**Six-axis collaborative robot arm for sewing cells**

**Who needs it, and why**
- Garment makers who want a robot to steer fabric under a sewing machine, beside people and without a fence.
- The arm must feel its push on the cloth and see the cloth's edge. Operators change the flat fabric guide without tools, and it must return to the same place.

**Targets**
- Payload: 5 kg at the tool face, on top of the sewing tool.
- Reach: 850 mm from the base axis with the tool pointing down and the guide on the table.
- Each joint: ±360° at 180°/s.
- Repeatability: ±0.1 mm.
- Side push at the guide: 25 N, held.
- Mass with sewing tool and base: 25 kg at most.
- Footprint of the base with its cable outlet: 250 × 200 mm at most.

**Safety**
- If power fails, every joint stops and holds. A person can free any joint by hand.
- Stop function to ISO 10218-1.

**Environment and service**
- Indoors, with lint and dust; IP54.
- One joint can be exchanged on site with hand tools.

**Must fit**
- Work table: M8 fixings on a 140 mm square.
- Existing robot stands: four M8 on a 132 mm circle and two 8 mm dowels 120 mm apart.
- Tools: ISO 9409-1-50-4-M6 face, and an 8-pin M8 socket giving 24 V, 0.6 A.
- Existing control box: 48 V DC, 12 A, RS-485 and two stop channels, through one cable.

**Making it**
- 2,000 arms a year.
- The maker builds machines: it machines and assembles in house. It has no pressure die-casting machine, and final assembly is by hand at benches.

# The design

**What the stretched arm asks**

The shoulder sets the scale. With the arm level and straight, and the wrist turned so that the tool reaches farthest out, payload and sewing tool are about 6.3 kg at 0.95 m. I allow 3.85 kg of wrists and flange at 0.85 m, a 3.7 kg elbow joint at 0.425 m and 2.1 kg of tubes and elbow casting at 0.4 m. That sums to 11.7 kg·m, or 115 Nm. At the wrist, the payload at the tool face, the tool beyond it and the last joint ask about 10 Nm.

The link lengths follow from reach at table height. I take 425 mm for the upper arm and 392.25 mm for the forearm. The guide hangs 278 mm below the last wrist crossing and the shoulder axis is 104 mm above the table, so the wrist must sit 174 mm above the shoulder. That leaves √(817² − 174²) = 798 mm, plus 95 mm of wrist offset: 893 mm.

**Two joint sizes, three of each**

One joint size for all six axes would be simplest. But a large joint weighs about 2.5 kg more than a small one, and three of them near 0.85 m add some 63 Nm. The shoulder would then need 178 Nm. Six tailored sizes would mean six sets of dies at 2,000 a year each. Two sizes give 6,000 of each and keep the wrists light.

Each joint is a T-shaped housing: output at one end, lid at the other, port at the side. Barrels are 118 and 77 mm across. A bent elbow piece carries the forearm 121.35 mm beside the upper arm, so the bare tubes pass with 121.35 − 43 − 37.5 = 40.9 mm between them.

**Torque without backlash, around a hole**

A tenth of a millimetre at 893 mm is 0.4 arc minutes. Ordinary planetary gearheads have more play than that, and a hollow one is bulky. I choose hollow strain wave units, 101:1, size 25 and size 14, bought with their crossed roller bearings. The size 25 is the high-torque version: within the same outside size its mean limit is about 140 Nm, where the plain one's 108 Nm falls short of the shoulder's 115 Nm. The motor then turns at 30 × 101 = 3,030 rpm.

The large frameless motor gives 0.125 Nm/A. At 16 A and an assumed gear efficiency of 0.75 that is 2.0 × 101 × 0.75 = 151 Nm for seconds; at 11.5 A, which it bears for long, it is 109 Nm. The small motor gives 0.37 × 101 × 0.75 = 28 Nm at 3 A, with a mean limit of 11 Nm on its gear. The large bearing's rollers run on an 85 mm circle, so 330 Nm of tilt, the most that a slipping brake lets through, is a couple of 3.9 kN; I check that against the supplier's rating before ordering.

**Holding when the power goes**

A spring-applied disc brake would hold, but it needs a ring coil and armature round the shaft. Instead a 1.5 mm steel star is gripped between greased washers on the motor shaft, and a spring lifts a pin into its arms. A solenoid holds the pin down in service; with the lid off, a finger can do it. The star should slip before the gear is overloaded: 600 N, two faces, 18 mm mean radius and a friction of 0.10 give 2.2 Nm, or 220 Nm at the joint. For a friction of 0.08 to 0.15 that is 175 to 330 Nm. Catalogues allow the plain size 25 gear about 284 Nm for a moment, which a friction above 0.13 would exceed; the high-torque version bears about 369 Nm. The friction must still be tested and kept below 0.15, as bearing and tubes are reckoned for 330 Nm too. The small joint slips at 37 Nm.

The price is free travel. Three arms leave up to 120° of motor, 1.2° of joint, which is about 19 mm at full reach. Elbow and wrist 1 give way too, 478 and 95 mm short of the guide, so it can sink 0.0207 × (893 + 478 + 95) = 30 mm. Fingers under the guide could be caught, so the force of this drop has to be measured and, if it can hurt, the travel shortened before release, without robbing the pin of the time it needs to rise between two arms at 3,030 rpm.

**Wires that turn with the joints**

Drives in the control box would send fifteen motor leads through the shoulder, plus encoder wires. I put a drive board in every joint, so only 48 V, the bus and the two stop channels pass. Slip rings would wear and add noise on the bus; ±360° allows plain twisting. Fine wires run through a slow cable tube inside the fast shaft, with 127 mm free between tie and foot in a large joint and 99 mm in a small one. The tube turns with the output, so it also carries the absolute encoder ring. Either stop channel alone cuts solenoid and gate drivers. A seventh board in the tool flange feeds the tool socket.

Force sensor and camera have their own cables. These run outside, with a slack loop at each joint.

**Pieces and how they are made**

The housings are hollow, branched and needed 6,000 times each. Milling them from solid would waste most of the block, so they are gravity die cast in A356 over a sand core, with 3.5 and 3 mm walls, then machined from three sides. The elbow piece is cast the same way. Lids are moulded PC-ABS with 1° of draft.

The arms are extruded 6063 tube, 86 and 75 mm across, bonded over spigots and dowelled. The thinnest ring, at the forearm tube's bored seat, is 75 over 71 mm: 330 Nm gives 330,000 / 8,150 = 40 MPa, and about three times that beside a dowel hole. Output flanges are turned from 7075, shafts from C45.

For exchange on site, seam screws stay in place: their heads pass keyholes, a twist of 11° or 16° brings them over the slots, and an open spanner tightens them through a 4 to 4.5 mm gap. A PTFE slide ring under a lipped rubber ring covers the gap. With plain holes the screws, 8 to 12 mm long, couldn't be put in through that gap.

The base foot carries the 132 mm pattern, and a separate 170 mm plate adapts it to the table. The foot's second dowel hole is a slot, because two round holes would demand a closer pitch than we hold.

At the tool, a bought six-axis sensor measures the push. A spacer and holder below it take the guide's stem, held by three hand plungers and set in angle by two dowels. The camera hangs on a printed clamp and cradle.

**Putting it together**

Stator into housing, then gear, shaft and end plate as one unit from the output side; brake, encoder rings and board follow from the lid side. The arm is built from the base outward, wires are plugged in, lids are closed, and the sewing tool and its outside cables go on last. With lid and lid posts off, a board lifts out without breaking a bond.

**Check against the brief**

- Payload 5 kg over the tool: missed for continuous holding at full stretch, 115 against the motor's 109 Nm. It is inside the 150 Nm peak, but only 35 Nm remains to accelerate. With the tool counted in the 5 kg, about 103 Nm is needed. With a tenth in hand for my estimated masses, the large joint needs 1.1 × 115 = 127 Nm. The gear bears that, but the motor has to hold 127 / (101 × 0.75) = 1.68 Nm instead of 1.44 Nm, which may make it longer and heavier. A longer one lifts its leads against the star guard, and at 0.125 Nm/A it draws 13.4 A through the drive board; both have to be worked out.
- Reach: met, 893 mm in the arm's plane against 850 mm.
- ±360°: missed at the elbow, where I estimate the arm meets itself near 160°. Drives and wires allow it at the other joints, but table, forearm and sewing tool get in each other's way in some poses. Twist life is to be tested. The controller stops the elbow at ±150°, ten degrees short of contact, and I ask the buyer whether that will do.
- 180°/s: to be tested under load. The motors then turn at 3,030 of their 3,600 rpm, but the box slows moves that would draw over 12 A.
- Repeatability and IP54: to be tested.
- Side push: met without the payload. 25 N × 0.278 m = 7 Nm, plus 2.5 Nm of weight, against 11 Nm. With 5 kg at the tool face as well it is 14 Nm, which the wrist holds only for a time. Does the buyer need both at once?
- Mass: met by estimate, 20.8 of 25 kg.
- Footprint: met, 216 × 170 mm with the gland, within 250 × 200 mm.
- Power failure: stops and holds after up to 1.2° plus slip; to be tested. Freeing a joint by hand: missed, as it works only with the lid off, which takes a hex key. Someone pinned can't wait for that, so each lid needs a sealed, sunken button over the solenoid's plunger, and beside it a warning to prop the arm first, as it sinks until the button is let go. A button that sticks would leave the brake off, so its guide, seal and return spring have to be worked out together.
- ISO 10218-1: two channels are there, but the performance level is still to be worked out.
- Beside people without a fence: not shown. At 180°/s the guide passes at 3.14 × 0.893 = 2.8 m/s, so contact forces have to be measured and a speed limit set from them.
- Joint exchange with hand tools: met for screws and plugs. Spare joints for base, shoulder, wrist 2 and wrist 3 are delivered with their cable saddle bonded on.
- Guide change without tools: met; its return to place is to be tested.
- Feeling the push and seeing the cloth's edge: sensor and camera are there, but whether the camera sees the edge from 157 mm above the cloth must be tried before it is ordered.
- Table, stands, tool face, socket and control box: met, with M8 holes on a 140 mm square; four M8 on 132 mm and 8 mm dowel holes 120 mm apart; four M6 on 50 mm; eight pins with 24 V, 0.6 A; and 48 V, RS-485 and both stop channels in one cable.
- 2,000 a year: no piece needs pressure die casting, but the hours of hand assembly are still to be worked out.

Weak spots remain. Ten M4 at 3.0 Nm hold a large seam by friction to about 10 × 3,750 N × 0.15 × 0.052 m = 290 Nm, less than the stickiest brake's 330 Nm, so there the alignment screw must help. That puts about 40 Nm / 0.047 m = 0.85 kN on an M3 screw, and whether it and its notch bear this has to be worked out. The outside cable loop at the base bends tightly near the end of its turn and is a wearing part; it has to be led in a wider bend and its life tested. The first castings should be sectioned at their thick places.

The stronger motor, the hand release, the wider cable bend and any shortening of the free travel aren't in the model that follows. Next, with all five holding up its release:

1. Draw the hand release and try it under load.
2. Let the guide drop onto a force gauge, and drive the moving arm against it.
3. Choose the stronger motor and make room for it.
4. Get the buyer's two answers.
5. Test the brakes and work out the stop's performance level.

design.py (build123d, millimetres) builds the pieces and their assembly, and ends with product, the parts list, where each made piece names the folder of its shop programs. Its other words: bodies: what moves as one, the first standing still; joins: how the copies of a body hold; joints: a tree, each at 0 in the pose drawn; stops: copies that meet at the end of a range; couples: gears, screws, belts and cables; followers: pushed along until they touch; springs: their two ends; order: each copy with the way it comes from, and how far; show: about six seconds of the product at work; stands: false if it is held, hung or bolted down; mounted: what a wall, door or bench holds; yearly: how many are made in a year; spec: the ratings, loads, sizes and flows of such a product; drives: what moves each axis; tools: tool points with their payload; unit: two parts of one bought reducer or screw; harnesses: wires and cables with their ends, holds and runs, cut to length. Part 1 of 3:

FILE: design.py
"""Six-axis collaborative arm, 5 kg payload and 850 mm reach, carrying a fabric guide for a sewing machine."""
import functools
import math
from types import SimpleNamespace

from build123d import *


# ---- Links and pose; angles count from the upright calibration pose
SHOULDER_HEIGHT, UPPER_ARM, FOREARM, WRIST_OFFSET, TOOL_REACH = 89.2, 425, 392.25, 109.15, 82.3
CABLE_HEADING = 50
POSE = {"base": -50, "shoulder": 7, "elbow": 121, "wrist 1": -38, "wrist 2": -90, "wrist 3": 0}
TRAVEL, SPEED, GEAR_RATIO, PAYLOAD = 360, 180, 101, 5

# ---- Threads and fits
PITCH = {2: 0.4, 2.5: 0.45, 3: 0.5, 4: 0.7, 5: 0.8, 6: 1, 8: 1.25, 10: 1.5, 16: 1.5}
CLEARANCE = {2: 2.2, 2.5: 2.7, 3: 3.4, 4: 4.5, 5: 5.5, 6: 6.6, 8: 8.5}
CAP_HEAD = {2: (3.8, 1.5), 2.5: (4.5, 2), 3: (5.5, 2.5), 4: (7, 3), 5: (8.5, 4), 6: (10, 5), 8: (13, 6)}  # head, key
SET_KEY = {2: 0.9, 3: 1.5}
SLIP, CENTRING, TURNING_FIT, PRINT_FIT, PRESS, BEARING_FIT, SQUEEZE = 0.02, 0.01, 0.05, 0.15, 0.015, 0.005, 0.25  # on the radius, but SQUEEZE along the axis
LEAD_IN, EDGE = 0.5, 0.3
TAPPING = SimpleNamespace(size=2.2, length=6.5, pilot=1.8, boss=5)  # screws in the mouldings
O_RING = SimpleNamespace(cord=1, groove=0.75, corner=1.4)  # squeezed by 25 % in a groove and by 18 % in a chamfered corner

# ---- Sizes that both joint modules share
SPIGOT, PILOT_DEPTH, FLANGE_COUNTERBORE, FLANGE_LIP, REGISTER = 5, 5.5, 6, 2, 1.5
ALIGN_SCREW, ALIGN_LENGTH, ALIGN_DEPTH, ALIGN_NOTCH, ALIGN_SUNK = 3, 12, 3.5, 3.2, 1.7
LID_WALL, LID_DRAFT, LID_CROWN, LID_BEAD, LID_BEAD_HEIGHT, LID_RECESS, LID_RIB = 2, 1, 1, 1, 3.5, 6.6, 2
LID_SEAL, LID_SEAL_SQUEEZED, LID_SEAL_WIDTH, LID_SEAL_INSET, LID_LIP, LID_GAP = 2, 1.3, 2.2, 0.8, 0.5, 0.4
SLIDE_WALL, SLIDE_LAP, SLIDE_INSET, FLAT_RING_WALL, FLAT_RING_STRETCH, FLAT_RING_LIP = 1, 3, 1.6, 1.8, 0.5, 0.7
DECK_STOCK, DECK_SPOT, SLEEVE_WALL, LEAD_GAP, TUBE_WALL, TUBE_FOOT = 1, 8, 3.5, 14, 1, 1
POST_FLATS, BOARD_POST, POST_STUD, BOARD, BOARD_HOLE, BOARD_NOTCH = 5.5, 20, 6, 1.6, 3.4, 9
STAR, STAR_ARMS, STAR_TIP, WASHER, WAVE_LIFT, WAVE_BITE = 1.5, 3, 2.5, 1, 0.6, 0.1
PRELOAD_HEIGHT, TUBE_BELL, MOUTH_LIP, TAB_PLAY, KEYWAY_ANGLES = 1, 2.5, 0.2, 0.1, (90, 270)
ENCODER_SCREW = SimpleNamespace(size=2, length=4, height=1.5)
PIN = SimpleNamespace(collar_height=3, stem=3, top=14, stroke=3, spare=0.5)
SPRING = SimpleNamespace(wire=0.25, outer=3.6, coils=8, free=15, fitted=7, pocket=4)  # 0.66 N with the pin up, 1.06 N with it down
SOLENOID = SimpleNamespace(depth=10, width=16, height=18, screws=11, rod=5, core=7, hole=6)
HUB = SimpleNamespace(wall=1.8, lift=0.5, bearing=4, roof=5, height=6.5, angles=(90, 270))
GUARD = SimpleNamespace(wall=1.8, air=1, height=18.5, boss=6.5, ties=6)
TIE_POST, TIE_MOUNT, TIE_HOLE = SimpleNamespace(width=4.5, tie=8, spare=3.5, draft=0.6), SimpleNamespace(length=19, width=10, pad=2, height=5), 3
DISC_READER, RING_READER = (6, 9, 4.5), (4, 6, 1.5)


class Module(SimpleNamespace):
    """A joint module. Its origin is where the joint axis crosses the side port's; +Z points to the lid and +X out of the port."""

    def __init__(j, **sizes):
        super().__init__(**sizes)
        j.rim_top = j.rim - j.out
        j.rim_r = j.r - 0.3
        j.end = j.rim_top + j.gap
        j.slide_r = j.r - SLIDE_INSET
        j.skirt_r, j.skirt_top = j.slide_r + 0.05, j.end + j.gap + SLIDE_LAP + 0.5
        j.gear_face = j.hub - j.out
        j.gear_top = j.gear_face + j.gear_length
        j.gear_room_r = j.gear_r + 0.25
        j.brim_r = j.gear_circle - j.screw
        j.cam_top = j.gear_face + j.spline_length - 0.5
        j.shoulder = j.gear_top + j.plate
        j.front_bearing = j.gear_face - 0.5 - j.bearing_width
        j.rear_bearing = j.shoulder - 1.5 - j.bearing_width
        j.stack_bottom = j.shoulder + 1 + j.winding
        j.stack_top = j.stack_bottom + j.stack
        j.lip_r = j.stator_r - 1.2
        j.room_r = j.r - j.wall
        j.star = j.deck + 3.5
        j.springs = j.star - WASHER - WAVE_LIFT - 2 * j.wave
        j.brake, j.circlip = j.springs - WASHER, j.star + STAR + WASHER
        j.washers = (j.brake, j.star - WASHER, j.star + STAR)
        j.disc, j.shaft_top = j.deck + 10, j.deck + 14
        j.disc_seat, j.disc_hub, j.key_floor = j.brake_r - 0.5, j.brake_r + 2.5, j.brake_r - j.key_depth
        j.board, j.board_r = j.deck + BOARD_POST, j.room_r - 0.6
        j.post_top = j.board + BOARD + j.lid_post
        j.board_top, j.tube_bearing = j.board + BOARD, j.board + BOARD + HUB.lift
        j.tube_bottom, j.tube_top = -j.out - SPIGOT - TUBE_FOOT, j.tube_bearing + HUB.bearing
        j.wire_r, j.foot_r, j.ring_seat = j.neck_r - TUBE_WALL, j.tube_r + 0.5, j.shaft_top + 1
        j.mouth_r, j.hub_circle = j.wire_r - MOUTH_LIP, j.ring_r + 3
        j.brim_register, j.spline_register = j.brim_r + 0.8, j.pitch_r + 1.8
        j.star_r, j.pin_collar, j.pin_bore = j.pin_circle - PIN.stem / 2 - 0.4, j.pin + 3, j.pin_guide + SPRING.fitted
        j.guard_r = j.star_r + GUARD.air + GUARD.wall / 2
        j.tie_angle = math.degrees(GUARD.ties / j.guard_r)
        j.lid_plane = Plane((0, 0, j.seam), x_dir=Vector(1, 0, 0).rotate(Axis.Y, -j.slope), z_dir=Vector(0, 0, 1).rotate(Axis.Y, -j.slope))
        j.port_face = Location(Plane((j.port, 0, 0), x_dir=(0, 0, 1), z_dir=(1, 0, 0)))
        j.gear_angles = [(k + 0.5) * 360 / j.gear_screws for k in range(j.gear_screws)]
        j.pin_place = Rot(0, 0, j.pin_angle) * Pos(j.pin_circle, 0, 0)
        j.disc_reader, j.ring_reader = Pos(j.disc_r - 3, 0, 0), Rot(0, 0, 180) * Pos(j.ring_r - 2, 0, 0)


# Circles are given by their radius. Plugs: J1 and J3 power and bus through the port, J2 and J4 through the hollow shaft, J5 motor, J6 brake,
# J7 the fused outlet for the next thinner wires
LARGE = Module(
    name="Large", r=59, port_r=58, out=67, port=68.85, rim=3, gap=4.5, seam=42, slope=18, top=68.5, lid_edge=7, lid_tab=(24, 44), tab_turn=0,
    post_circle=50.5, post_angles=(45, 135, 225, 315), rated=109, peak=150,
    wall=3.5, hub=7, spigot_r=47, port_mouth=O_RING.corner, screw=4, seam_circle=52, seam_angles=(30, 60, 90, 120, 150, 210, 240, 270, 300, 330),
    seam_screw=12, seam_thread=9.7, washer=0.5, keyhole=8.6, twist=11, counterbore=7.6, flange_screw=25,
    gear_size=25, gear_r=55, gear_length=34, ring_length=21, brim=3.5, spline_r=42.5, spline_length=12, pitch_r=32,
    gear_circle=51, spline_circle=38.5, gear_screws=12, gear_screw=35, gear_thread=8, plate=4,
    bearing="6807", journal_r=17.5, bearing_r=23.5, bearing_width=7, preload=0.45, bore_r=12.5, brake_r=15,
    tube_r=11, neck_r=10, hub_bearing="6704", hub_r=13.5, hub_press=0.04, tie=18, guard_angle=34, pin=6, pin_guide=16,
    stator_r=42.5, rotor_r=25.5, stack=16, winding=5, deck=8, way=44, lid_post=30,
    pockets=((57, 123), (165, 213), (237, 303)), pocket_depth=16,
    pin_circle=48, pin_angle=153, washer_r=21, wave=0.7, key=5, key_depth=1.5, groove=(0.7, 1.6), clip=1.5, disc_r=27, ring_r=18,
    star_ring=21.5, star_root=22, star_blend=20, star_window=((25, 2.5), (30, 1.5)),
    bundle=4.8, plugs={"J1": (24, 24), "J2": (-26, -5), "J3": (33, 11), "J4": (-14, 22), "J5": (17, -39.4), "J6": (-19, 41), "J7": (-26, 9)})
SMALL = Module(
    name="Small", r=38.5, port_r=38, out=49.65, port=45, rim=2.5, gap=4, seam=23.5, slope=23.5, top=56.5, lid_edge=7, lid_tab=(20, 36), tab_turn=-30,
    post_circle=31, post_angles=(60, 180, 300), rated=11, peak=28,
    wall=3, hub=5, spigot_r=27, port_mouth=LEAD_IN, screw=3, seam_circle=31.5, seam_angles=tuple(22.5 + 45 * k for k in range(8)),
    seam_screw=8, seam_thread=6, washer=0.5, keyhole=6.9, twist=16, counterbore=6, flange_screw=16,
    gear_size=14, gear_r=35, gear_length=23.5, ring_length=14.5, brim=2.5, spline_r=25, spline_length=8, pitch_r=18,
    gear_circle=32, spline_circle=22, gear_screws=8, gear_screw=25, gear_thread=6, plate=3,
    bearing="6704", journal_r=10, bearing_r=13.5, bearing_width=4, preload=0.3, bore_r=7, brake_r=8.5,
    tube_r=6.5, neck_r=6, hub_bearing="6701", hub_r=9, hub_press=0.03, tie=12, guard_angle=40, pin=4, pin_guide=10,
    stator_r=25, rotor_r=14.5, stack=14, winding=3, deck=3, way=28, lid_post=25,
    pockets=((78, 116), (198, 282)), pocket_depth=10,
    pin_circle=29, pin_angle=135, washer_r=12, wave=0.4, key=3, key_depth=0.9, groove=(0.4, 1.3), clip=1, disc_r=20, ring_r=12.5,
    star_ring=11.5, star_root=9, star_blend=6, star_window=None,
    bundle=3.8, plugs={"J1": (9, 18), "J2": (-19, 3), "J3": (16.5, 9.5), "J4": (-16, -8), "J5": (6.5, -25.5), "J6": (3, 28), "J7": (-8.5, 16)})
MODULES = {j.name: j for j in (LARGE, SMALL)}

# ---- Base
MOUNT = SimpleNamespace(side=170, height=15, corner=6, bolts=140, counterbore=14, counterbore_depth=8.5)
BASE = SimpleNamespace(r=74.5, height=SHOULDER_HEIGHT - LARGE.out, rim=8, cone=18.5, bolt_circle=66, bolt_angles=(45, 135, 225, 315), scallop_r=15.4,
                       floor=4, dowel=8, dowel_circle=60, dowel_angles=(90, 270), dowel_depth=8, dowel_slot=10, earth=(-20, 28))
OUTLET = SimpleNamespace(face=60, length=46, width=38, height=25, corner=4, chamfer=1.5, bore=10, axis=11.2, gland=16, gland_thread=10.5,
                         screws=26, screw_height=6, grip=12, seal=11)
BASE_CABLE = 8

# ---- Arms
UPPER_TUBE = SimpleNamespace(r=43, bore_r=40, seat_r=40.5, flange=4, collar=8, root=3, lap=22)
FOREARM_TUBE = SimpleNamespace(r=37.5, bore_r=35, seat_r=35.5, start=62, collar=9, groove=3.15, lap=20)
RING_STRIP = SimpleNamespace(width=3.9, thickness=1.55, gap=1, seat=SMALL.rim - 0.4)  # guide strip in an ISO 10766 groove, under the forearm's flat ring
LAP = SimpleNamespace(land=3, play=0.03, glue=0.15, pin=4, pin_length=6, pin_at=6)
ELBOW = SimpleNamespace(offset=LARGE.port + SMALL.out + SMALL.port - WRIST_OFFSET, neck_r=38, wall=4, ring=14, bore_r=30.5)
UPPER_TUBE.length = UPPER_ARM - 2 * (LARGE.port + UPPER_TUBE.collar)
FOREARM_TUBE.length = FOREARM - FOREARM_TUBE.start - SMALL.port - FOREARM_TUBE.collar
STRAP = SimpleNamespace(start=213, width=34, thickness=6, cable=3, cable_circle=FOREARM_TUBE.r + 3.5, cable_angle=90)
# Saddles hold the tool cables on the far side of each link, each at an angle round its piece and a place along it
SADDLE = SimpleNamespace(bridge=7, wrist_3=(95, 4), wrist_2=(95, -8), forearm=(STRAP.cable_angle, 50), tube=((-135, 255), (-90, 110)), shoulder=(95, -6), base=(-110, -25))

# ---- Tool flange; its face is ISO 9409-1-50-4-M6
FLANGE = SimpleNamespace(r=37.5, length=TOOL_REACH - SMALL.out, edge=2, boss_r=31.5, boss=6.5, recess_r=15.75, recess=6.5, circle=25, angles=(45, 135, 225, 315),
                         thread=8, pin=6, pin_depth=6.2, flat=35.5, flat_width=12, socket_depth=13,
                         ledge=19.5, ledge_r=19, room=23, board_r=26, board_circle=22.5, board_angles=(90, 270), board_thread=5.5, tie=-7)
SOCKET = SimpleNamespace(thread=8, pitch=1, collar=10, collar_height=2, nose=4.5, tail=7, cap=10, cap_height=6)  # M8 socket to IEC 61076-2-104
TOOL_PINS = ["AI2", "AI3", "DI1", "DI0", "+24V", "DO1", "DO0", "GND"]

# ---- Sewing tool, measured down from the tool face
SENSOR = SimpleNamespace(r=35, height=32, neck_r=31, neck=5.5, floor=10, circle=13, pilot_r=7, pilot=3, dowel=4, dowel_circle=28, dowel_depth=6, outlet=-75)
SPACER = SimpleNamespace(r=36, height=81, bore_r=20, floor=8, circle=28, angles=(90, 210, 330), thread=15.5)
HOLDER = SimpleNamespace(r=35, height=66, head=16, pilot=3, plunger=31, angles=(30, 150, 270), access=9.5)  # the screws' access holes
WINDOW = SimpleNamespace(width=34, height=21, corner=3.5, floor=21, sight=16, arch=4)  # floor: its distance from the axis
PLUNGER = SimpleNamespace(thread=10, length=20, flats=11, hexagon=3, pin=5, pin_length=5.5, rod=7, bend=5, seat=15.5)
HOOK = SimpleNamespace(neck=17, leg=20, tip=18, turns=(76, -114))
LEVER = SimpleNamespace(hub=8, leg=17, tip=17, kink=48, turns=(180,))
STEM = SimpleNamespace(r=15, length=56, cone=16, tip_r=9, foot_r=32, foot=10, pilot_r=10, pilot=4, hole=5.2, hole_depth=6)
KEY = SimpleNamespace(size=5, length=20, proud=6, circle=25, angles=HOLDER.angles[:2], slot=6)  # two dowels, in a hole and a slot, set the guide's angle, and let it in one way only
GUIDE = SimpleNamespace(thickness=6, facing=1, tip=(-91, -57), back=((-68, -4), (-12, 39), (55, 22), (101, -36), (92, -108)), front=(6, -60), window=(63, -43), window_size=(40, 26))
CAMERA = SimpleNamespace(r=30.5, height=26, reach=84, heading=-40, top=13, screws=36, label=-13, socket=-137)
CLAMP = SimpleNamespace(r=42.5, top=11, bottom=0.3, ledge=6.3, edge=1.5, slit=2, ears=14, ear_screw=48, slit_heading=137,
                        saddle=(38.5, 49), saddle_width=22, saddle_top=22, shoulder=10, blend=6, arm=10, arm_r=8, pivot=(87, 18), eye=(62, 12), eye_d=5)
CRADLE = SimpleNamespace(foot_r=24, foot=4, edge=1.5, cheek=7, cheek_r=10, flare=6, head_sunk=3, nut_sunk=2, grip=(102, 7), grip_r=10, grip_width=20, grip_neck=3, grip_edge=3, grip_bore=7)
GUIDE_DEPTH = SENSOR.height + SPACER.height + HOLDER.height + STEM.foot + GUIDE.thickness

# ---- Free lengths of the wires
# A link's bundle runs from tie to tie, and a tail goes on from there to each plug
CUT = {"Base outside": 144, "Base jacket": 74, "Base earth": 65, "Base": 290, "Shoulder": 185, "Upper arm": 255, "Upper arm end": 80, "Elbow": 250, "Forearm": 290, "Forearm end": 68,
       "Wrist": 146, "Tool": 125, "Large motor": 45, "Small motor": 39, "Large brake": 28, "Small brake": 22, "Tool socket": 17,
       "Sensor": 85, "Camera": 65, "Along forearm": 182, "Along tube": 170, "Tube to shoulder": 210}
# The tool cables' slack loop round each joint: its length, and the points along which the fitter leads it
LOOP = {"wrist 3": [590, [-35, -460, 228], [-10, -405, 228], [-25, -330, 225], [-85, -295, 220], [-150, -320, 215], [-172, -385, 215], [-162, -435, 240]],
        "wrist 2": [540, [-150, -440, 305], [-135, -415, 324], [-109, -408, 330], [-80, -408, 320], [-58, -410, 285], [-40, -412, 240], [-35, -412, 190], [-60, -412, 150],
                    [-100, -412, 160], [-112, -412, 205], [-112, -402, 235]],
        "wrist 1": [460, [-108, -342, 232], [-90, -335, 190], [-72, -335, 140], [-62, -300, 115], [-60, -270, 150], [-58, -280, 210], [-35, -298, 258]],
        "elbow": [700, [-18, -80, 435], [-25, -62, 400], [-30, -70, 340], [-40, -85, 225], [-60, -70, 185], [-70, -40, 225], [-68, -35, 330], [-68, -35, 400], [-80, -22, 428]],
        "shoulder": [700, [-82, 54, 142], [-73, 22, 164], [-73, -22, 164], [-90, -55, 136], [-98, -66, 105], [-72, -70, 70], [-48, -66, 105], [-54, -55, 136], [-65, -22, 164],
                     [-64, 22, 164], [-50, 62, 128]],
        "base": [860, [55, 45, 70], [74, 0, 48], [60, -45, 35], [20, -78, 30], [-20, -95, 30], [5, -120, 30], [70, -95, 30], [120, -40, 30], [180, 0, 18]]}
CABLE_EXIT = [260, 10, 4]  # on the table, from where they go on to the cell's computer
TAIL = {"Large": {"J1": 52, "J2": 50, "J3": 34, "J4": 51, "J5": 68, "J7": 54}, "Small": {"J1": 40, "J2": 38, "J3": 28, "J4": 38, "J5": 46, "J7": 37}, "Tool": {"J1": 11, "J3": 13}}

UP = (Align.CENTER, Align.CENTER, Align.MIN)
DOWN = (Align.CENTER, Align.CENTER, Align.MAX)
FLIP = Rot(180, 0, 0)
ROUND = "round"


# ---- Sketches and features that many pieces use
def polar(radius, angles):
    return [(radius * math.cos(math.radians(a)), radius * math.sin(math.radians(a))) for a in angles]


def circle_of(radius, angles, z=0):
    return [Rot(0, 0, a) * Pos(radius, 0, z) for a in angles]


def radial(radius, z, angle=0):
    """A place on a round face, with its Z pointing outward."""
    return Rot(0, 0, angle) * Pos(radius, 0, z) * Rot(0, 90, 0)


def chamfered(corners):
    """The outline through corners (r, z); a third number is that corner's chamfer."""
    points = []
    for before, corner, after in zip(corners[-1:] + corners[:-1], corners, corners[1:] + corners[:1]):
        here = Vector(corner[:2])
        ends = [here + (Vector(other[:2]) - here).normalized() * corner[2] for other in (before, after)] if len(corner) > 2 else [here]
        points += [(p.X, p.Y) for p in ends]
    return points


def section(corners):
    """The half section of a round piece. A square corner marked ROUND has a radius in place of its chamfer."""
    with BuildSketch(Plane.XZ) as half:
        with BuildLine():
            Polyline(chamfered([corner[:2] if ROUND in corner else corner for corner in corners]), close=True)
        make_face()
        for r, z, radius, _ in (corner for corner in corners if ROUND in corner):
            fillet(half.vertices().sort_by_distance((r, z))[0], radius)
    return half.sketch


def band(inner, outer, bottom, top, *chamfer_size):
    return [(r, z, *chamfer_size) for r, z in ((inner, bottom), (outer, bottom), (outer, top), (inner, top))]


def turned(corners):
    with BuildPart() as piece:
        revolve(section(corners), Axis.Z)
    return piece.part


def drill_depth(thread, pitch):
    return thread + 2 * pitch


def bore(diameter, depth):
    """A hole down from the current places."""
    Cylinder(diameter / 2, depth, align=DOWN, mode=Mode.SUBTRACT)


def drill_point(diameter, depth):
    """What a drill leaves below that depth."""
    with Locations((0, 0, -depth)):
        Cone(0, diameter / 2, 0.3 * diameter, align=DOWN, mode=Mode.SUBTRACT)


def tapped(size, thread, pitch=None):
    """A blind thread down from the current places."""
    pitch = pitch or PITCH[size]
    bore(size, thread)
    bore(size - pitch, drill_depth(thread, pitch))


def reamed(diameter, depth):
    """A blind reamed hole down from the current places."""
    bore(diameter, depth)
    bore(round(diameter) - 0.2, depth + 1)


def align_place(j):
    return radial(j.port_r - 1, -ALIGN_DEPTH)


def seam_socket(j, face=Location(), mouth=LEAD_IN):
    """The fixed side of a seam: pilot bore, screw circle and the hole for the alignment screw."""
    with Locations(face):
        bore(2 * j.spigot_r, PILOT_DEPTH)
        Cone(j.spigot_r, j.spigot_r + mouth, mouth, align=DOWN, mode=Mode.SUBTRACT)
        with Locations(circle_of(j.seam_circle, j.seam_angles)):
            tapped(j.screw, j.seam_thread)
        with Locations(align_place(j)):
            bore(ALIGN_SCREW, ALIGN_LENGTH)
            Cylinder(ALIGN_SCREW / 2, 10, align=UP, mode=Mode.SUBTRACT)


def keyholes(j, z):
    """The screw heads pass the wide ends; a twist brings them over the slots."""
    with BuildSketch(Plane.XY.offset(z)) as holes:
        for angle in j.seam_angles:
            with BuildLine(mode=Mode.PRIVATE):
                path = CenterArc((0, 0), j.seam_circle, angle, -j.twist)
            SlotArc(path, CLEARANCE[j.screw])
            with Locations(path @ 1):
                Circle(j.keyhole / 2)
    return holes.sketch


def align_notch(j, face):
    """The notch in a spigot on whose floor the alignment screw bears."""
    with BuildSketch(Plane.XY.offset(face - SPIGOT)) as notch:
        with Locations((j.spigot_r, 0)):
            SlotCenterToCenter(ALIGN_NOTCH + 1, ALIGN_NOTCH)
    extrude(notch.sketch, SPIGOT - 1.5, mode=Mode.SUBTRACT)


# ---- Housings
def port_blend(j):
    """The side port: a skin that leaves the port face as a cylinder and runs out tangent to the barrel."""
    def point(angle, t):
        rise = math.sin(math.radians(angle))
        y = j.port_r * math.cos(math.radians(angle))
        crease = math.sqrt(j.r ** 2 - y ** 2)
        above, below = j.port_r + 1, -j.end - 0.4
        run_out = (above * (1 + rise) + below * (1 - rise)) / 2 * (0.2 * rise + 0.8 * math.sin(rise * math.pi / 2))
        return (crease + (j.port - crease) * (1 - t) ** 2 - 0.15 * t * t * j.r / (crease + 5), y, j.port_r * rise * (1 - t * t) + run_out * t * t)

    def rail(points):
        return Wire([Edge.make_spline(points, periodic=True, parameters=list(range(len(points) + 1)))])

    angles = range(90, 450, 5)
    rails = [rail([point(a, k / 6) for a in angles]) for k in range(7)]
    root = rail([(0, 0.9 * y, z) for x, y, z in (point(a, 1) for a in angles)])
    faces = [Face(rails[0]), *Shell.make_loft(rails).faces(), *Shell.make_loft([rails[-1], root], ruled=True).faces(), Face(root)]
    return Solid(Shell(faces)).fix()


@functools.cache
def housing_skin(j_name, stock=0):
    j = MODULES[j_name]
    with BuildPart() as skin:
        with Locations(Pos(0, 0, j.end - stock) * Rot(0, 0, 180)):
            Cylinder(j.r, j.top - j.end + 2 * stock, align=UP)
        add(port_blend(j))
        split(bisect_by=j.lid_plane.offset(stock), keep=Keep.BOTTOM)
    return skin.part


def housing_room(j, beyond=1):
    """What the core leaves hollow and no cutter touches: board chamber, port, cable way and the pockets round the stator sleeve"""
    deck, sleeve_r = j.deck + DECK_STOCK, j.stator_r + SLEEVE_WALL
    with BuildPart() as way:
        with BuildSketch(Plane.YZ):
            with Locations((0, j.shoulder + 12)):
                RectangleRounded(j.way, deck - j.shoulder - 4, 4, align=(Align.CENTER, Align.MIN))
        extrude(amount=j.r + 1)
        Cylinder(sleeve_r, 2 * j.top, mode=Mode.SUBTRACT)
    with BuildPart() as chamber:
        with Locations(Pos(0, 0, deck) * Rot(0, 0, 180)):
            Cylinder(j.room_r, j.top + beyond, align=UP)
        fillet(chamber.edges().sort_by(Axis.Z)[0], 1.5)
    with BuildPart() as room:
        with BuildSketch(Plane.YZ):
            Circle(j.spigot_r - 1.5)
        extrude(amount=j.port + beyond)
        with Locations(Pos(0, 0, deck) * Rot(0, 0, 180)):
            bore(2 * j.r - 1, 2 * j.top)
        add(chamber.part)
        add(way.part)
        with BuildSketch(Plane.XY.offset(deck)):
            for first, last in j.pockets:
                with BuildLine(mode=Mode.PRIVATE):
                    path = CenterArc((0, 0), (sleeve_r + j.room_r - 0.5) / 2, first + 5, last - first - 10)
                SlotArc(path, j.room_r - 0.5 - sleeve_r)
        extrude(amount=-j.pocket_depth)
        floors = room.faces().filter_by(Plane.XY).filter_by(lambda f: abs(f.center().Z - deck + j.pocket_depth) < 0.01 and f.center().X < sleeve_r / 2)
        fillet(floors.edges(), 2)
    return room.part


def housing_bores(j):
    """Skirt for the slide ring, room for the gear, stator seat and its lip"""
    return [(0, j.end), (j.skirt_r + EDGE, j.end), (j.skirt_r, j.end + EDGE), (j.skirt_r, j.skirt_top), (j.gear_room_r, j.skirt_top), (j.gear_room_r, j.shoulder),
            (j.stator_r, j.shoulder, LEAD_IN), (j.stator_r, j.stack_top), (j.lip_r, j.stack_top), (j.lip_r, j.board), (0, j.board)]


def housing(j):
    with BuildPart() as piece:
        add(housing_skin(j.name))
        add(housing_room(j), mode=Mode.SUBTRACT)
        revolve(section(housing_bores(j)), Axis.Z, mode=Mode.SUBTRACT)
        with Locations((j.stator_r, 0, j.stack_top + 0.5)):  # gap for the motor leads
            Box(4 * SLEEVE_WALL, LEAD_GAP, j.deck + DECK_STOCK - j.stack_top, align=UP, mode=Mode.SUBTRACT)
        with Locations([place * FLIP for place in circle_of(j.gear_circle, j.gear_angles, j.shoulder)]):
            tapped(j.screw, j.gear_thread)
        posts, pin = circle_of(j.post_circle, j.post_angles, j.deck), j.pin_place * Pos(0, 0, j.deck - PIN.spare)
        with Locations(posts):
            Cylinder(DECK_SPOT / 2, DECK_STOCK + 2, align=UP, mode=Mode.SUBTRACT)
            tapped(3, POST_STUD + 1)
        with Locations(pin):
            Cylinder((j.pin_collar + 1) / 2, DECK_STOCK + 2, align=UP, mode=Mode.SUBTRACT)
            Cone(j.pin / 2, j.pin / 2 + LEAD_IN, LEAD_IN, align=DOWN, mode=Mode.SUBTRACT)
            bore(j.pin, j.pin_guide + 1)
            drill_point(j.pin - 0.2, j.pin_guide + 1)
            bore(SPRING.pocket, j.pin_bore - PIN.spare)
        seam_socket(j, j.port_face, j.port_mouth)
    return piece.part


# ---- Lids
def lid_radius(j, z):
    """The drafted side wall, flush with the barrel at the seam's lowest point."""
    return j.r - (z - j.seam + j.r * math.tan(math.radians(j.slope))) * math.tan(math.radians(LID_DRAFT))


def lid_section(j, inset):
    shoulder = j.top - inset - LID_CROWN
    with BuildSketch(Plane.XZ) as half:
        with BuildLine():
            edge = (lid_radius(j, shoulder) - inset, shoulder)
            Polyline((0, j.top - inset), (0, -inset), (lid_radius(j, -inset) - inset, -inset), edge)
            TangentArc((0, j.top - inset), edge, tangent=(1, 0))
        make_face()
        fillet(half.vertices().sort_by_distance(edge)[0], j.lid_edge - inset)
    return half.sketch


def lid_outside(j):
    """The lid as a solid lump, reaching below its seam: crown, rim bead, tab, rib and screw recesses."""
    def raised(width, top, height):
        with BuildPart() as pad:
            revolve(section([(0, 0), (lid_radius(j, 0) + height, 0), (lid_radius(j, top) + height, top, height - 0.1), (0, top)]), Axis.Z)
            with BuildSketch(Plane.YZ):
                Trapezoid(width, top, 90 - 2 * LID_DRAFT, align=(Align.CENTER, Align.MIN))
            extrude(amount=-2 * j.r, mode=Mode.INTERSECT)
        return pad.part

    seat, rib_top = j.post_top + LID_WALL, j.post_top - LID_WALL
    tab, rib = raised(*j.lid_tab, 0.6), raised(LID_RIB + 2 * rib_top * math.tan(math.radians(2 * LID_DRAFT)), rib_top, 0.5)
    with BuildPart() as lump:
        Cone(lid_radius(j, 0) + LID_BEAD, lid_radius(j, 2 * j.top) + LID_BEAD, 2 * j.top, align=UP)
        split(bisect_by=j.lid_plane.offset(LID_BEAD_HEIGHT), keep=Keep.BOTTOM)
        fillet(lump.faces().sort_by(Axis.Z)[-1].edges(), 0.8)
        revolve(lid_section(j, 0), Axis.Z)
        add(tab.rotate(Axis.Z, j.tab_turn))
        add(rib)
        with BuildSketch(Plane.XY.offset(seat)):
            with Locations(circle_of(j.post_circle + 5, j.post_angles)):
                SlotCenterToCenter(10, LID_RECESS)
        extrude(amount=j.top - seat, taper=-3, mode=Mode.SUBTRACT)
    return lump.part


def lid_inside(j):
    """The room under the lid, less the screw bosses, with the screw holes and the rebate that hides the seal"""
    with BuildPart() as room:
        Cylinder(j.r - LID_LIP, 2 * j.top, align=UP)
        split(bisect_by=j.lid_plane.offset(LID_SEAL_SQUEEZED), keep=Keep.BOTTOM)
        revolve(lid_section(j, LID_WALL), Axis.Z)
        with BuildSketch(Plane.XY.offset(j.post_top)):
            with Locations(circle_of(j.post_circle + 5, j.post_angles)):
                SlotCenterToCenter(10, LID_RECESS + 1.6 * LID_WALL)
        extrude(amount=j.top - j.post_top, taper=-3, mode=Mode.SUBTRACT)
        with Locations(circle_of(j.post_circle, j.post_angles, j.post_top)):
            Cylinder(CLEARANCE[3] / 2, LID_WALL, align=UP)
    return room.part


def lid(j):
    with BuildPart() as piece:
        add(lid_outside(j))
        add(lid_inside(j), mode=Mode.SUBTRACT)
        split(bisect_by=j.lid_plane.offset(LID_GAP), keep=Keep.TOP)
    return piece.part


def lid_seal(j):
    """Drawn at its free thickness; the lid, down on its posts, squeezes it by 35 %."""
    stretch, r = 1 / math.cos(math.radians(j.slope)), j.r - LID_SEAL_INSET
    with BuildPart() as piece:
        with BuildSketch():
            Ellipse(r * stretch, r)
            Ellipse((r - LID_SEAL_WIDTH) * stretch, r - LID_SEAL_WIDTH, mode=Mode.SUBTRACT)
        extrude(amount=LID_SEAL)
    return piece.part


# ---- Bonded laps of the arm tubes: a land at each end centres the tube, the epoxy lies between them, and a dowel sets the angle and backs the bond
def lap_spigot(tube, z=0):
    """From the shoulder at z to the tip"""
    root, tip = tube.seat_r - LAP.play, tube.seat_r - LAP.glue
    return [(root, z), (root, z + LAP.land), (tip, z + LAP.land + LEAD_IN), (tip, z + tube.lap, LEAD_IN)]


def lap_seat(tube):
    """The tube's bored end, from its mouth inward"""
    land, step = tube.seat_r - LAP.glue + LAP.play, tube.lap - LAP.land
    return [(tube.seat_r, 0, EDGE), (tube.seat_r, step - LEAD_IN), (land, step), (land, tube.lap + 1), (tube.bore_r, tube.lap + 1.5)]


def lap_pin(tube, z, angle=180):
    return radial(tube.r, z, angle)


def tube_pins(tube, angle):
    return [lap_pin(tube, z, angle) for z in (LAP.pin_at, tube.length - LAP.pin_at)]


def lap_pin_seat(place):
    with Locations(place):
        bore(LAP.pin - 2 * PRESS, LAP.pin_length + 2)


UPPER_PINS, FOREARM_PINS = tube_pins(UPPER_TUBE, 180), tube_pins(FOREARM_TUBE, 0)


# ---- Elbow piece: origin on its seam face, the forearm leaves toward -X
def elbow_sections(wall=0, neck_wall=0):
    """Circles that fan round the inside of the bend, from the elbow's output to the forearm."""
    start, circles = FOREARM_TUBE.start, []
    for angle in range(0, 91, 15):
        c, s = math.cos(math.radians(angle)), math.sin(math.radians(angle))
        outer = Vector((start + LARGE.port_r) * c - start, 0, -(ELBOW.offset + ELBOW.neck_r) * s)
        inner = Vector((start - LARGE.port_r) * c - start, 0, -(ELBOW.offset - ELBOW.neck_r) * s)
        across = outer - inner
        with BuildSketch(Plane((outer + inner) / 2, x_dir=-across, z_dir=across.cross(Vector(0, -1, 0)))) as circle:
            Circle(across.length / 2 - wall - (neck_wall - wall) * (angle / 90) ** 4)
        circles.append(circle.sketch)
    return circles


ELBOW_NECK = Pos(-FOREARM_TUBE.start, 0, -ELBOW.offset) * Rot(0, -90, 0)


def elbow_skin():
    with BuildPart() as skin:
        loft(elbow_sections())
    return skin.part


def elbow_room(beyond=1):
    """The cored inside, behind a thick ring for the seam screws"""
    with BuildPart() as room:
        loft(elbow_sections(ELBOW.wall, ELBOW.neck_r - ELBOW.bore_r - 0.5))
        split(bisect_by=Plane.XY.offset(-ELBOW.ring), keep=Keep.BOTTOM)
        with Locations((0, 0, beyond)):
            Cylinder(LARGE.spigot_r - 1.5, ELBOW.ring + beyond + 1, align=DOWN)
        with Locations(ELBOW_NECK):
            Cylinder(ELBOW.bore_r, FOREARM_TUBE.lap + beyond, align=UP)
    return room.part


def make_elbow_piece():
    with BuildPart() as piece:
        add(elbow_skin())
        add(ELBOW_NECK * turned([(0, 0), *lap_spigot(FOREARM_TUBE), (0, FOREARM_TUBE.lap)]))
        add(elbow_room(), mode=Mode.SUBTRACT)
        lap_pin_seat(ELBOW_NECK * FOREARM_PINS[0])
        seam_socket(LARGE)
    return piece.part


# ---- The made pieces inside a joint
def output_flange_profile(j):
    bottom, spigot, lip, seat = -j.out - SPIGOT, j.spigot_r - TURNING_FIT, j.spline_r + CENTRING, j.front_bearing - PRELOAD_HEIGHT
    return [(j.foot_r, bottom, EDGE), (spigot, bottom, LEAD_IN), (spigot, -j.out), (j.rim_r, -j.out, EDGE), (j.rim_r, j.rim_top, EDGE),
            (lip + FLANGE_LIP, j.rim_top), (lip + FLANGE_LIP, j.gear_face + FLANGE_LIP), (lip, j.gear_face + FLANGE_LIP, LEAD_IN), (lip, j.gear_face),
            (j.bearing_r + BEARING_FIT, j.gear_face, LEAD_IN), (j.bearing_r + BEARING_FIT, seat), (j.foot_r, seat)]


def output_flange(j):
    with BuildPart() as piece:
        revolve(section(output_flange_profile(j)), Axis.Z)
        extrude(keyholes(j, -j.out), j.rim, dir=(0, 0, 1), mode=Mode.SUBTRACT)
        with Locations([place * FLIP for place in circle_of(j.spline_circle, j.gear_angles, -j.out - SPIGOT)]):
            bore(j.counterbore, FLANGE_COUNTERBORE)
            bore(CLEARANCE[j.screw], SPIGOT + j.hub)
        align_notch(j, -j.out)
    return piece.part


def end_plate_profile(j):
    seat, boss, brim, pilot = j.rear_bearing + j.bearing_width, j.bearing_r + 2.5, j.brim_r - CENTRING, j.stator_r - TURNING_FIT
    return [(j.bearing_r + CENTRING, j.rear_bearing - 0.5, LEAD_IN), (boss, j.rear_bearing - 0.5, EDGE), (boss, j.gear_top - 0.8), (brim, j.gear_top - 0.8, EDGE), (brim, j.gear_top),
            (j.gear_r - 0.2, j.gear_top, EDGE), (j.gear_r - 0.2, j.shoulder, EDGE), (pilot, j.shoulder), (pilot, j.shoulder + 2, EDGE), (pilot - 1.5, j.shoulder + 2),
            (pilot - 1.5, j.shoulder), (j.bearing_r - 1.2, j.shoulder), (j.bearing_r - 1.2, seat), (j.bearing_r + CENTRING, seat)]


def end_plate(j):
    with BuildPart() as piece:
        revolve(section(end_plate_profile(j)), Axis.Z)
        with Locations(circle_of(j.gear_circle, j.gear_angles, j.shoulder)):
            bore(CLEARANCE[j.screw], j.plate)
    return piece.part


def shaft_profile(j):
    """From the output end: front journal, cam seat, collar, rear journal, rotor seat, brake seat with its circlip groove, encoder seat."""
    journal, cam, collar, rotor, disc = j.journal_r + BEARING_FIT, j.journal_r + 1 + PRESS, j.journal_r + 2, j.journal_r - 0.5, j.disc_seat
    groove_r, groove_top = j.brake_r - j.groove[0], j.circlip + j.clip
    return [(j.bore_r, j.front_bearing, EDGE), (journal, j.front_bearing, LEAD_IN), (journal, j.front_bearing + j.bearing_width), (cam, j.front_bearing + j.bearing_width, EDGE),
            (cam, j.cam_top), (collar, j.cam_top), (collar, j.cam_top + 2), (cam, j.cam_top + 3), (cam, j.rear_bearing), (journal, j.rear_bearing),
            (journal, j.stack_bottom - 1, 0.2), (rotor, j.stack_bottom - 1), (rotor, j.brake, EDGE), (j.brake_r, j.brake),
            (j.brake_r, groove_top - j.groove[1]), (groove_r, groove_top - j.groove[1]), (groove_r, groove_top), (j.brake_r, groove_top),  # DIN 471
            (j.brake_r, j.disc, 0.2), (disc, j.disc), (disc, j.shaft_top, EDGE), (j.bore_r, j.shaft_top, EDGE)]


def shaft(j):
    """Two keyways drive the brake's washers; the code disc's screw bears on the full wall between them."""
    with BuildPart() as piece:
        revolve(section(shaft_profile(j)), Axis.Z)
        with BuildSketch(*(radial(j.key_floor, j.shaft_top, angle) for angle in KEYWAY_ANGLES)):
            SlotCenterToCenter(2 * (j.shaft_top - j.brake), j.key)
        extrude(amount=j.journal_r, mode=Mode.SUBTRACT)
    return piece.part


def cable_tube_profile(j):
    """A flanged foot squares it to the output flange. Its neck carries the magnet ring, against a shoulder, and slides into the hub's bearing, so that the board lifts off."""
    face, rim, foot, neck, seat_top = j.tube_bottom + TUBE_FOOT, j.foot_r + 2.5, j.foot_r - CENTRING, j.neck_r - CENTRING, j.front_bearing - PRELOAD_HEIGHT
    return [(j.wire_r, j.tube_bottom), (rim, j.tube_bottom, EDGE), (rim, face), (foot, face), (foot, seat_top), (j.tube_r, seat_top + LEAD_IN),
            (j.tube_r, j.ring_seat), (neck, j.ring_seat), (neck, j.tube_top, EDGE), (j.wire_r, j.tube_top, EDGE)]


def cable_tube(j):
    """The wires leave its foot over a bell mouth."""
    with BuildPart() as piece:
        revolve(section(cable_tube_profile(j)), Axis.Z)
        fillet(piece.faces().sort_by(Axis.Z)[0].inner_wires()[0].edges(), TUBE_BELL)
    return piece.part


def hub_inside(j, stock=0):
    """The bearing's seat, which is bored after moulding and still grips when warm, the lower half of the mouth, and the screw holes."""
    seat, top = j.hub_r - j.hub_press, HUB.lift + HUB.bearing
    with BuildPart() as room:
        revolve(section([(0, 0), (seat + EDGE, 0), (seat - stock, EDGE + stock), (seat - stock, top), (seat - 1, top), (seat - 1.2, HUB.roof), (j.mouth_r + EDGE, HUB.roof),
                         (j.mouth_r, HUB.roof + EDGE), (0, HUB.roof + EDGE)]), Axis.Z)
        with Locations(circle_of(j.hub_circle, HUB.angles)):
            Cylinder(TAPPING.pilot / 2, HUB.height, align=UP)
    return room.part


def encoder_hub(j):
    """It stands on the board and holds the cable tube's bearing, so that magnet ring and read head keep their places.
    The wires leave by its rounded mouth, which is narrower than the turning tube, and are tied high on its post, which gives them length to twist in."""
    outer, mouth = j.hub_r + HUB.wall, j.mouth_r
    with BuildPart() as piece:
        with BuildSketch(Plane.XZ) as half:
            Polygon((mouth, 0), (outer + 0.1, 0), (outer, HUB.height), (mouth, HUB.height), align=None)
            fillet(half.vertices().group_by(Axis.Y)[-1], HUB.height - HUB.roof - EDGE)
        revolve(axis=Axis.Z)
        with BuildSketch():
            with Locations(circle_of((outer + j.hub_circle - 1) / 2, HUB.angles)):
                Rectangle(j.hub_circle - outer + 1, HUB.wall)
        extrude(amount=HUB.roof, taper=1)
        with Locations(circle_of(j.hub_circle, HUB.angles)):
            Cone(TAPPING.boss / 2, TAPPING.boss / 2 - 0.1, HUB.height, align=UP)
        with BuildSketch(Plane.XY.offset(HUB.roof + LEAD_IN)):
            with Locations((mouth + HUB.wall / 2 + 0.1, 0)):
                SlotOverall(TIE_POST.width, HUB.wall, rotation=90)
        extrude(amount=j.tie + TIE_POST.spare + 1, taper=TIE_POST.draft)
        with BuildSketch(Plane.XY.offset(HUB.roof + LEAD_IN)):
            with Locations((mouth + HUB.wall / 4, 0)):
                Rectangle(2 * HUB.wall, HUB.wall - EDGE, align=(Align.MIN, Align.CENTER))
        extrude(amount=j.tie - 1, taper=TIE_POST.draft)
        add(hub_inside(j), mode=Mode.SUBTRACT)
    return piece.part


def guard_screws(j):
    return circle_of(j.guard_r, (-j.guard_angle, j.guard_angle))


def star_guard(j):
    """It hangs under the board as a wall between the brake star and the wires, which are tied to its two posts."""
    half_angle = j.guard_angle - math.degrees(2 / j.guard_r)
    with BuildPart() as piece:
        with BuildSketch():
            with BuildLine(mode=Mode.PRIVATE):
                path = CenterArc((0, 0), j.guard_r, -half_angle, 2 * half_angle)
            SlotArc(path, GUARD.wall)
        extrude(amount=GUARD.height, dir=(0, 0, -1), taper=0.6)
        with Locations(guard_screws(j)):
            Cone(TAPPING.boss / 2 + 0.4, TAPPING.boss / 2 + 0.5, GUARD.boss, align=DOWN)
            bore(TAPPING.pilot, GUARD.boss)
        with BuildSketch():
            with Locations(circle_of(j.guard_r, (-j.tie_angle, j.tie_angle))):
                SlotOverall(TIE_POST.width, GUARD.wall - 0.1, rotation=90)
        extrude(amount=BOARD + TIE_POST.tie + TIE_POST.spare, taper=TIE_POST.draft)
    return piece.part


def slide_ring_profile(j):
    return band(j.slide_r - SLIDE_WALL, j.slide_r, 0, j.gap + SLIDE_LAP)


def flat_ring_profile(j):
    """Its two greased lips bend against the flange's rim and the housing's end. Drawn as moulded, before it is stretched over the slide ring"""
    inner, edge = j.slide_r - FLAT_RING_STRETCH, FLAT_RING_LIP - SQUEEZE
    side = [(inner, edge), (inner + 0.3, edge), (inner + 0.8, -SQUEEZE), (inner + 1.2, -SQUEEZE), (inner + 1.2, edge), (inner + FLAT_RING_WALL, edge)]
    return side + [(r, j.gap - z) for r, z in side[::-1]]


def star_window(wide, narrow):
    """A tapered slot between two circles (x, radius)."""
    slope = math.asin((wide[1] - narrow[1]) / (narrow[0] - wide[0]))
    flank = [(x + r * math.sin(slope), -r * math.cos(slope)) for x, r in (wide, narrow)]
    with BuildSketch() as window:
        Polygon(*flank, *((x, -y) for x, y in flank[::-1]), align=None)
        for x, r in (wide, narrow):
            with Locations((x, 0)):
                Circle(r)
    return window.sketch


def brake_star(j):
    """The pin stops it dead, and one arm takes up its swing. Three light arms stand on wide blends; in the large star each has a window in its root."""
    root, tip, window = j.star_root / 2, STAR_TIP / 2, j.star_window and star_window(*j.star_window)
    with BuildPart() as piece:
        with BuildSketch() as star:
            Circle(j.star_ring)
            with PolarLocations(0, STAR_ARMS):
                Polygon((0, -root), (j.star_r + 1, -tip), (j.star_r + 1, tip), (0, root), align=None)
            Circle(j.star_r, mode=Mode.INTERSECT)
            fillet(star.vertices().filter_by(lambda v: Vector(v).length < j.star_ring + 1), j.star_blend)
            fillet(star.vertices().filter_by(lambda v: Vector(v).length > j.star_r - 0.1 and abs(v.Y) > 0.1), 0.8)
            Circle(j.brake_r + 0.1, mode=Mode.SUBTRACT)
            if window:
                with PolarLocations(0, STAR_ARMS):
                    add(window, mode=Mode.SUBTRACT)
        extrude(amount=STAR)
    return piece.part


def friction_washer(j):
    """Its two tabs lie in the shaft's keyways, so that only the star slips, between hard faces."""
    with BuildSketch() as hole:
        Circle(j.brake_r + 0.15)
        with Locations(circle_of(j.key_floor + TAB_PLAY, KEYWAY_ANGLES)):
            Rectangle(j.brake_r, j.key - TAB_PLAY, align=(Align.MIN, Align.CENTER), mode=Mode.SUBTRACT)
        fillet(hole.vertices(), 0.2)
    with BuildPart() as piece:
        Cylinder(j.washer_r, WASHER, align=UP)
        extrude(hole.sketch, WASHER, mode=Mode.SUBTRACT)
    return piece.part


def brake_pin_profile(j):
    """The housing alone guides it; the solenoid's plunger only bears on its end."""
    guide, collar = j.pin / 2 - 0.025, j.pin_collar / 2
    return [(0, -j.pin_guide), (guide, -j.pin_guide, LEAD_IN), (guide, 0, EDGE), (collar, 0), (collar, PIN.collar_height, EDGE),
            (PIN.stem / 2, PIN.collar_height, EDGE), (PIN.stem / 2, PIN.top, LEAD_IN), (0, PIN.top)]


def make_large_brake_pin():
    return turned(brake_pin_profile(LARGE))


def make_small_brake_pin():
    return turned(brake_pin_profile(SMALL))


def make_brake_spring():
    return turned(band(SPRING.outer / 2 - SPRING.wire, SPRING.outer / 2, 0, SPRING.fitted))


def solenoid_screws(j):
    return [j.pin_place * Pos(0, side * SOLENOID.screws / 2) for side in (-1, 1)]

def drive_board(j):
    with BuildPart() as piece:
        with BuildSketch():
            Circle(j.board_r)
            Circle(j.neck_r + 1, mode=Mode.SUBTRACT)
            with Locations((j.board_r, 0)):
                RectangleRounded(2 * BOARD_NOTCH, j.way, 2, mode=Mode.SUBTRACT)
            with Locations(polar(j.post_circle, j.post_angles)):
                Circle(BOARD_HOLE / 2, mode=Mode.SUBTRACT)
            with Locations(j.pin_place):
                Circle(SOLENOID.hole / 2, mode=Mode.SUBTRACT)
            with Locations(solenoid_screws(j)):
                Circle(CLEARANCE[2] / 2, mode=Mode.SUBTRACT)
            with Locations(*guard_screws(j), *circle_of(j.hub_circle, HUB.angles)):
                Circle(TAPPING.size / 2 + 0.05, mode=Mode.SUBTRACT)
        extrude(amount=BOARD)
    return piece.part


def make_large_housing():
    return housing(LARGE)


def make_small_housing():
    return housing(SMALL)


def make_large_lid():
    return lid(LARGE)


def make_small_lid():
    return lid(SMALL)


def make_large_lid_seal():
    return lid_seal(LARGE)


def make_small_lid_seal():
    return lid_seal(SMALL)


def make_large_slide_ring():
    return turned(slide_ring_profile(LARGE))


def make_small_slide_ring():
    return turned(slide_ring_profile(SMALL))


def make_large_flat_ring():
    return turned(flat_ring_profile(LARGE))


def make_small_flat_ring():
    return turned(flat_ring_profile(SMALL))


def make_large_output_flange():
    return output_flange(LARGE)


def make_small_output_flange():
    return output_flange(SMALL)


def make_large_end_plate():
    return end_plate(LARGE)


def make_small_end_plate():
    return end_plate(SMALL)


def make_large_shaft():
    return shaft(LARGE)


def make_small_shaft():
    return shaft(SMALL)


def make_large_cable_tube():
    return cable_tube(LARGE)


def make_small_cable_tube():
    return cable_tube(SMALL)


def make_large_encoder_hub():
    return encoder_hub(LARGE)


def make_small_encoder_hub():
    return encoder_hub(SMALL)


def make_large_star_guard():
    return star_guard(LARGE)


def make_small_star_guard():
    return star_guard(SMALL)


def make_large_brake_star():
    return brake_star(LARGE)


def make_small_brake_star():
    return brake_star(SMALL)


def make_large_friction_washer():
    return friction_washer(LARGE)


def make_small_friction_washer():
    return friction_washer(SMALL)


def make_large_drive_board():
    return drive_board(LARGE)


def make_small_drive_board():
    return drive_board(SMALL)


# ---- Base: origin on the mounting face, +X toward the cable
BASE_SEAM = Pos(0, 0, BASE.height) * Rot(0, 0, 180)
OUTLET_SCREWS = [Pos(OUTLET.face, side * OUTLET.screws / 2, OUTLET.screw_height) * Rot(0, 90, 0) for side in (-1, 1)]


def make_mounting_plate():
    with BuildPart() as piece:
        with BuildSketch():
            RectangleRounded(MOUNT.side, MOUNT.side, MOUNT.corner)
        extrude(amount=-MOUNT.height)
        with GridLocations(MOUNT.bolts, MOUNT.bolts, 2, 2):
            bore(MOUNT.counterbore, MOUNT.counterbore_depth)
            bore(CLEARANCE[8], MOUNT.height)
        with Locations(circle_of(BASE.bolt_circle, BASE.bolt_angles)):
            bore(8, MOUNT.height)
        with Locations(circle_of(BASE.dowel_circle, BASE.dowel_angles)):
            bore(BASE.dowel - 2 * PRESS, MOUNT.height)
    return piece.part


def base_profile():
    return [(0, 0), (BASE.r, 0, LEAD_IN), (BASE.r, BASE.rim), (LARGE.r, BASE.cone), (LARGE.port_r, BASE.cone), (LARGE.port_r, BASE.height, EDGE),
            (LARGE.spigot_r, BASE.height, LEAD_IN), (LARGE.spigot_r, BASE.floor), (0, BASE.floor)]


def make_base_plate():
    """A hole locates it on one dowel; a slot that points at the hole sets its heading on the other."""
    hole, slot = circle_of(BASE.dowel_circle, BASE.dowel_angles)
    with BuildPart() as piece:
        revolve(section(base_profile()), Axis.Z)
        with Locations(circle_of(BASE.r, BASE.bolt_angles, BASE.height)):
            bore(2 * BASE.scallop_r, BASE.height - BASE.rim)
        with Locations(circle_of(BASE.bolt_circle, BASE.bolt_angles, BASE.rim)):
            bore(CLEARANCE[8], BASE.rim)
        with Locations(hole * FLIP):
            reamed(BASE.dowel + 2 * BEARING_FIT, BASE.dowel_depth)  # H7
        with BuildSketch(slot):
            SlotOverall(BASE.dowel_slot, BASE.dowel + 2 * BEARING_FIT)
        extrude(amount=BASE.dowel_depth, mode=Mode.SUBTRACT)
        with Locations((OUTLET.face, 0, 0)):
            Box(BASE.r, OUTLET.width + 0.4, BASE.height, align=(Align.MIN, Align.CENTER, Align.MIN), mode=Mode.SUBTRACT)
        fillet(piece.edges().filter_by(Axis.Z).filter_by(lambda e: abs(e.center().X - OUTLET.face) < 0.01), OUTLET.corner - 0.5)
        with Locations(radial(OUTLET.face, OUTLET.axis)):
            bore(OUTLET.bore, OUTLET.face - LARGE.spigot_r + 1)
        with Locations(OUTLET_SCREWS):
            tapped(4, LARGE.seam_thread)
        with Locations((*BASE.earth, BASE.floor)):
            bore(3, BASE.floor)
        seam_socket(LARGE, BASE_SEAM)
    return piece.part


def make_cable_outlet():
    with BuildPart() as piece:
        with BuildSketch():
            with Locations((OUTLET.face, 0)):
                RectangleRounded(OUTLET.length, OUTLET.width, OUTLET.corner, align=(Align.MIN, Align.CENTER))
        extrude(amount=OUTLET.height)
        chamfer(piece.faces().sort_by(Axis.Z)[-1].edges(), OUTLET.chamfer)
        with Locations(radial(OUTLET.face + OUTLET.length, OUTLET.axis)):
            tapped(OUTLET.gland, OUTLET.gland_thread)
            bore(OUTLET.bore, OUTLET.length)
        with Locations([Pos(OUTLET.length, 0, 0) * place for place in OUTLET_SCREWS]):
            bore(LARGE.counterbore, OUTLET.length - OUTLET.grip)
            bore(CLEARANCE[4], OUTLET.length)
        with Locations(radial(OUTLET.face, OUTLET.axis) * FLIP):
            bore(OUTLET.seal + 2 * O_RING.cord, O_RING.groove)
    return piece.part


# ---- Arm tubes and their end flanges; a flange's origin is on the port face that it is screwed to
def tube_profile(tube):
    seat = lap_seat(tube)
    return [(tube.r, 0, EDGE), (tube.r, tube.length, EDGE), *((r, tube.length - z, *edge) for r, z, *edge in seat), *seat[::-1]]


def arm_tube(tube, pins):
    with BuildPart() as piece:
        revolve(section(tube_profile(tube)), Axis.Z)
        with Locations([place * Pos(0, 0, 1) for place in pins]):
            bore(LAP.pin + 2 * CENTRING, LAP.pin_length)
    return piece.part


def make_upper_tube():
    return arm_tube(UPPER_TUBE, UPPER_PINS)


def make_forearm_tube():
    return arm_tube(FOREARM_TUBE, FOREARM_PINS)


def tube_flange_profile():
    tube, spigot, inner = UPPER_TUBE, LARGE.spigot_r - TURNING_FIT, UPPER_TUBE.bore_r - 3
    return [(tube.r, -SPIGOT), (spigot, -SPIGOT, LEAD_IN), (spigot, 0), (LARGE.port_r, 0, EDGE), (LARGE.port_r, tube.flange, 1), (tube.r, tube.flange, tube.root, ROUND),
            (tube.r, tube.collar), *lap_spigot(tube, tube.collar), (inner, tube.collar + tube.lap, 1), (inner, 1)]


def make_tube_flange():
    with BuildPart() as piece:
        revolve(section(tube_flange_profile()), Axis.Z)
        with Locations(circle_of(LARGE.seam_circle, LARGE.seam_angles, UPPER_TUBE.flange)):
            bore(CLEARANCE[LARGE.screw], UPPER_TUBE.flange)
        align_notch(LARGE, 0)
        lap_pin_seat(lap_pin(UPPER_TUBE, UPPER_TUBE.collar + LAP.pin_at))
    return piece.part


def forearm_flange_profile():
    """A land on each side of the screws' groove carries the strip on which the flat ring sits; rim and collar take the ring's two lips."""
    tube, j, spigot, inner = FOREARM_TUBE, SMALL, SMALL.spigot_r - TURNING_FIT, FOREARM_TUBE.bore_r - 3
    ledge, land, low, high = j.rim + tube.groove, j.slide_r - RING_STRIP.thickness, RING_STRIP.seat, RING_STRIP.seat + j.gap
    return [(j.spigot_r - 5, -SPIGOT, 1), (spigot, -SPIGOT, LEAD_IN), (spigot, 0), (j.rim_r, 0, EDGE), (j.rim_r, low), (land, low), (land, j.rim), (j.spigot_r, j.rim),
            (j.spigot_r, ledge), (land, ledge), (land, high), (j.rim_r, high), (j.rim_r, tube.collar, LEAD_IN), *lap_spigot(tube, tube.collar),
            (inner, tube.collar + tube.lap, 1), (inner, tube.collar + 2), (j.spigot_r - 5, tube.collar + 2, 1)]


def make_forearm_flange():
    with BuildPart() as piece:
        revolve(section(forearm_flange_profile()), Axis.Z)
        extrude(keyholes(SMALL, 0), SMALL.rim, dir=(0, 0, 1), mode=Mode.SUBTRACT)
        align_notch(SMALL, 0)
        lap_pin_seat(lap_pin(FOREARM_TUBE, FOREARM_TUBE.collar + LAP.pin_at))
    return piece.part


# ---- Tool flange: origin on its seam face, +X toward the socket
SOCKET_PLACE = radial(FLANGE.flat, -FLANGE.socket_depth)


def tool_flange_profile():
    f = FLANGE
    return [(0, f.recess - f.length), (f.recess_r, f.recess - f.length), (f.recess_r, -f.length, LEAD_IN), (f.boss_r, -f.length, LEAD_IN), (f.boss_r, f.boss - f.length),
            (f.r, f.boss - f.length, f.edge, ROUND), (f.r, 0, EDGE), (SMALL.spigot_r, 0, LEAD_IN), (SMALL.spigot_r, -f.ledge), (f.ledge_r, -f.ledge), (f.ledge_r, -f.room), (0, -f.room)]


def make_tool_flange():
    f = FLANGE
    with BuildPart() as piece:
        revolve(section(tool_flange_profile()), Axis.Z)
        with Locations([place * FLIP for place in circle_of(f.circle, f.angles, -f.length)]):
            tapped(6, f.thread)
        with Locations(Pos(f.circle, 0, -f.length) * FLIP):
            reamed(f.pin + BEARING_FIT, f.pin_depth)  # H7
        with Locations([place * FLIP for place in circle_of(f.circle, (0, *f.angles), -f.length)]):
            Cone(f.pin / 2 - LEAD_IN, f.pin / 2 + LEAD_IN, 2 * LEAD_IN, align=DOWN, mode=Mode.SUBTRACT)
        with Locations(SOCKET_PLACE):
            Box(f.flat_width, f.r, f.r, align=UP, mode=Mode.SUBTRACT)
            bore(SOCKET.thread, f.flat - SMALL.spigot_r + 1)
        with Locations(circle_of(f.board_circle, f.board_angles, -f.ledge)):
            tapped(2.5, f.board_thread)
        seam_socket(SMALL)
    return piece.part


TOOL_TIE_HOLES = [(FLANGE.tie, side * TIE_HOLE) for side in (-1, 1)]


def make_tool_board():
    with BuildPart() as piece:
        with BuildSketch():
            Circle(FLANGE.board_r)
            with Locations(polar(FLANGE.board_circle, FLANGE.board_angles)):
                Circle(CLEARANCE[2.5] / 2, mode=Mode.SUBTRACT)
            with Locations(TOOL_TIE_HOLES):
                Circle(TIE_HOLE / 2, mode=Mode.SUBTRACT)
        extrude(amount=BOARD)
    return piece.part


# ---- Sewing tool; each piece hangs from its origin, centred by a pilot and clocked by a dowel
STACK_DOWEL = Pos(SENSOR.dowel_circle, 0, 0)
KEY_HOLE, KEY_SLOT = (Pos(x, y, -HOLDER.height) for x, y in polar(KEY.circle, KEY.angles))  # the slot lies along X, in line with the hole


def spacer_profile():
    s, pilot = SPACER, SENSOR.pilot_r - 0.05
    return [(0, -s.floor), (s.bore_r, -s.floor), (s.bore_r, -s.height, LEAD_IN), (s.r, -s.height, 1), (s.r, 0, 1), (pilot, 0), (pilot, SENSOR.pilot - 0.5, LEAD_IN), (0, SENSOR.pilot - 0.5)]


def make_tool_spacer():
    with BuildPart() as piece:
        revolve(section(spacer_profile()), Axis.Z)
        with Locations(circle_of(SENSOR.circle, SPACER.angles)):
            bore(CLEARANCE[5], SPACER.floor)
        with Locations([place * FLIP for place in circle_of(SPACER.circle, SPACER.angles, -SPACER.height)]):
            tapped(5, SPACER.thread)
        with Locations(STACK_DOWEL):
            reamed(SENSOR.dowel - 2 * PRESS, SENSOR.dowel_depth)
        with Locations(Pos(0, 0, -SPACER.height) * STACK_DOWEL * FLIP):
            reamed(SENSOR.dowel + 2 * BEARING_FIT, SENSOR.dowel_depth + 0.5)
    return piece.part


def holder_profile():
    h, socket, pilot = HOLDER, STEM.r + 0.1, SPACER.bore_r - 0.05
    return [(socket, -h.height, 1), (h.r, -h.height, 1), (h.r, 0, LEAD_IN), (pilot, 0), (pilot, h.pilot, LEAD_IN), (socket, h.pilot)]
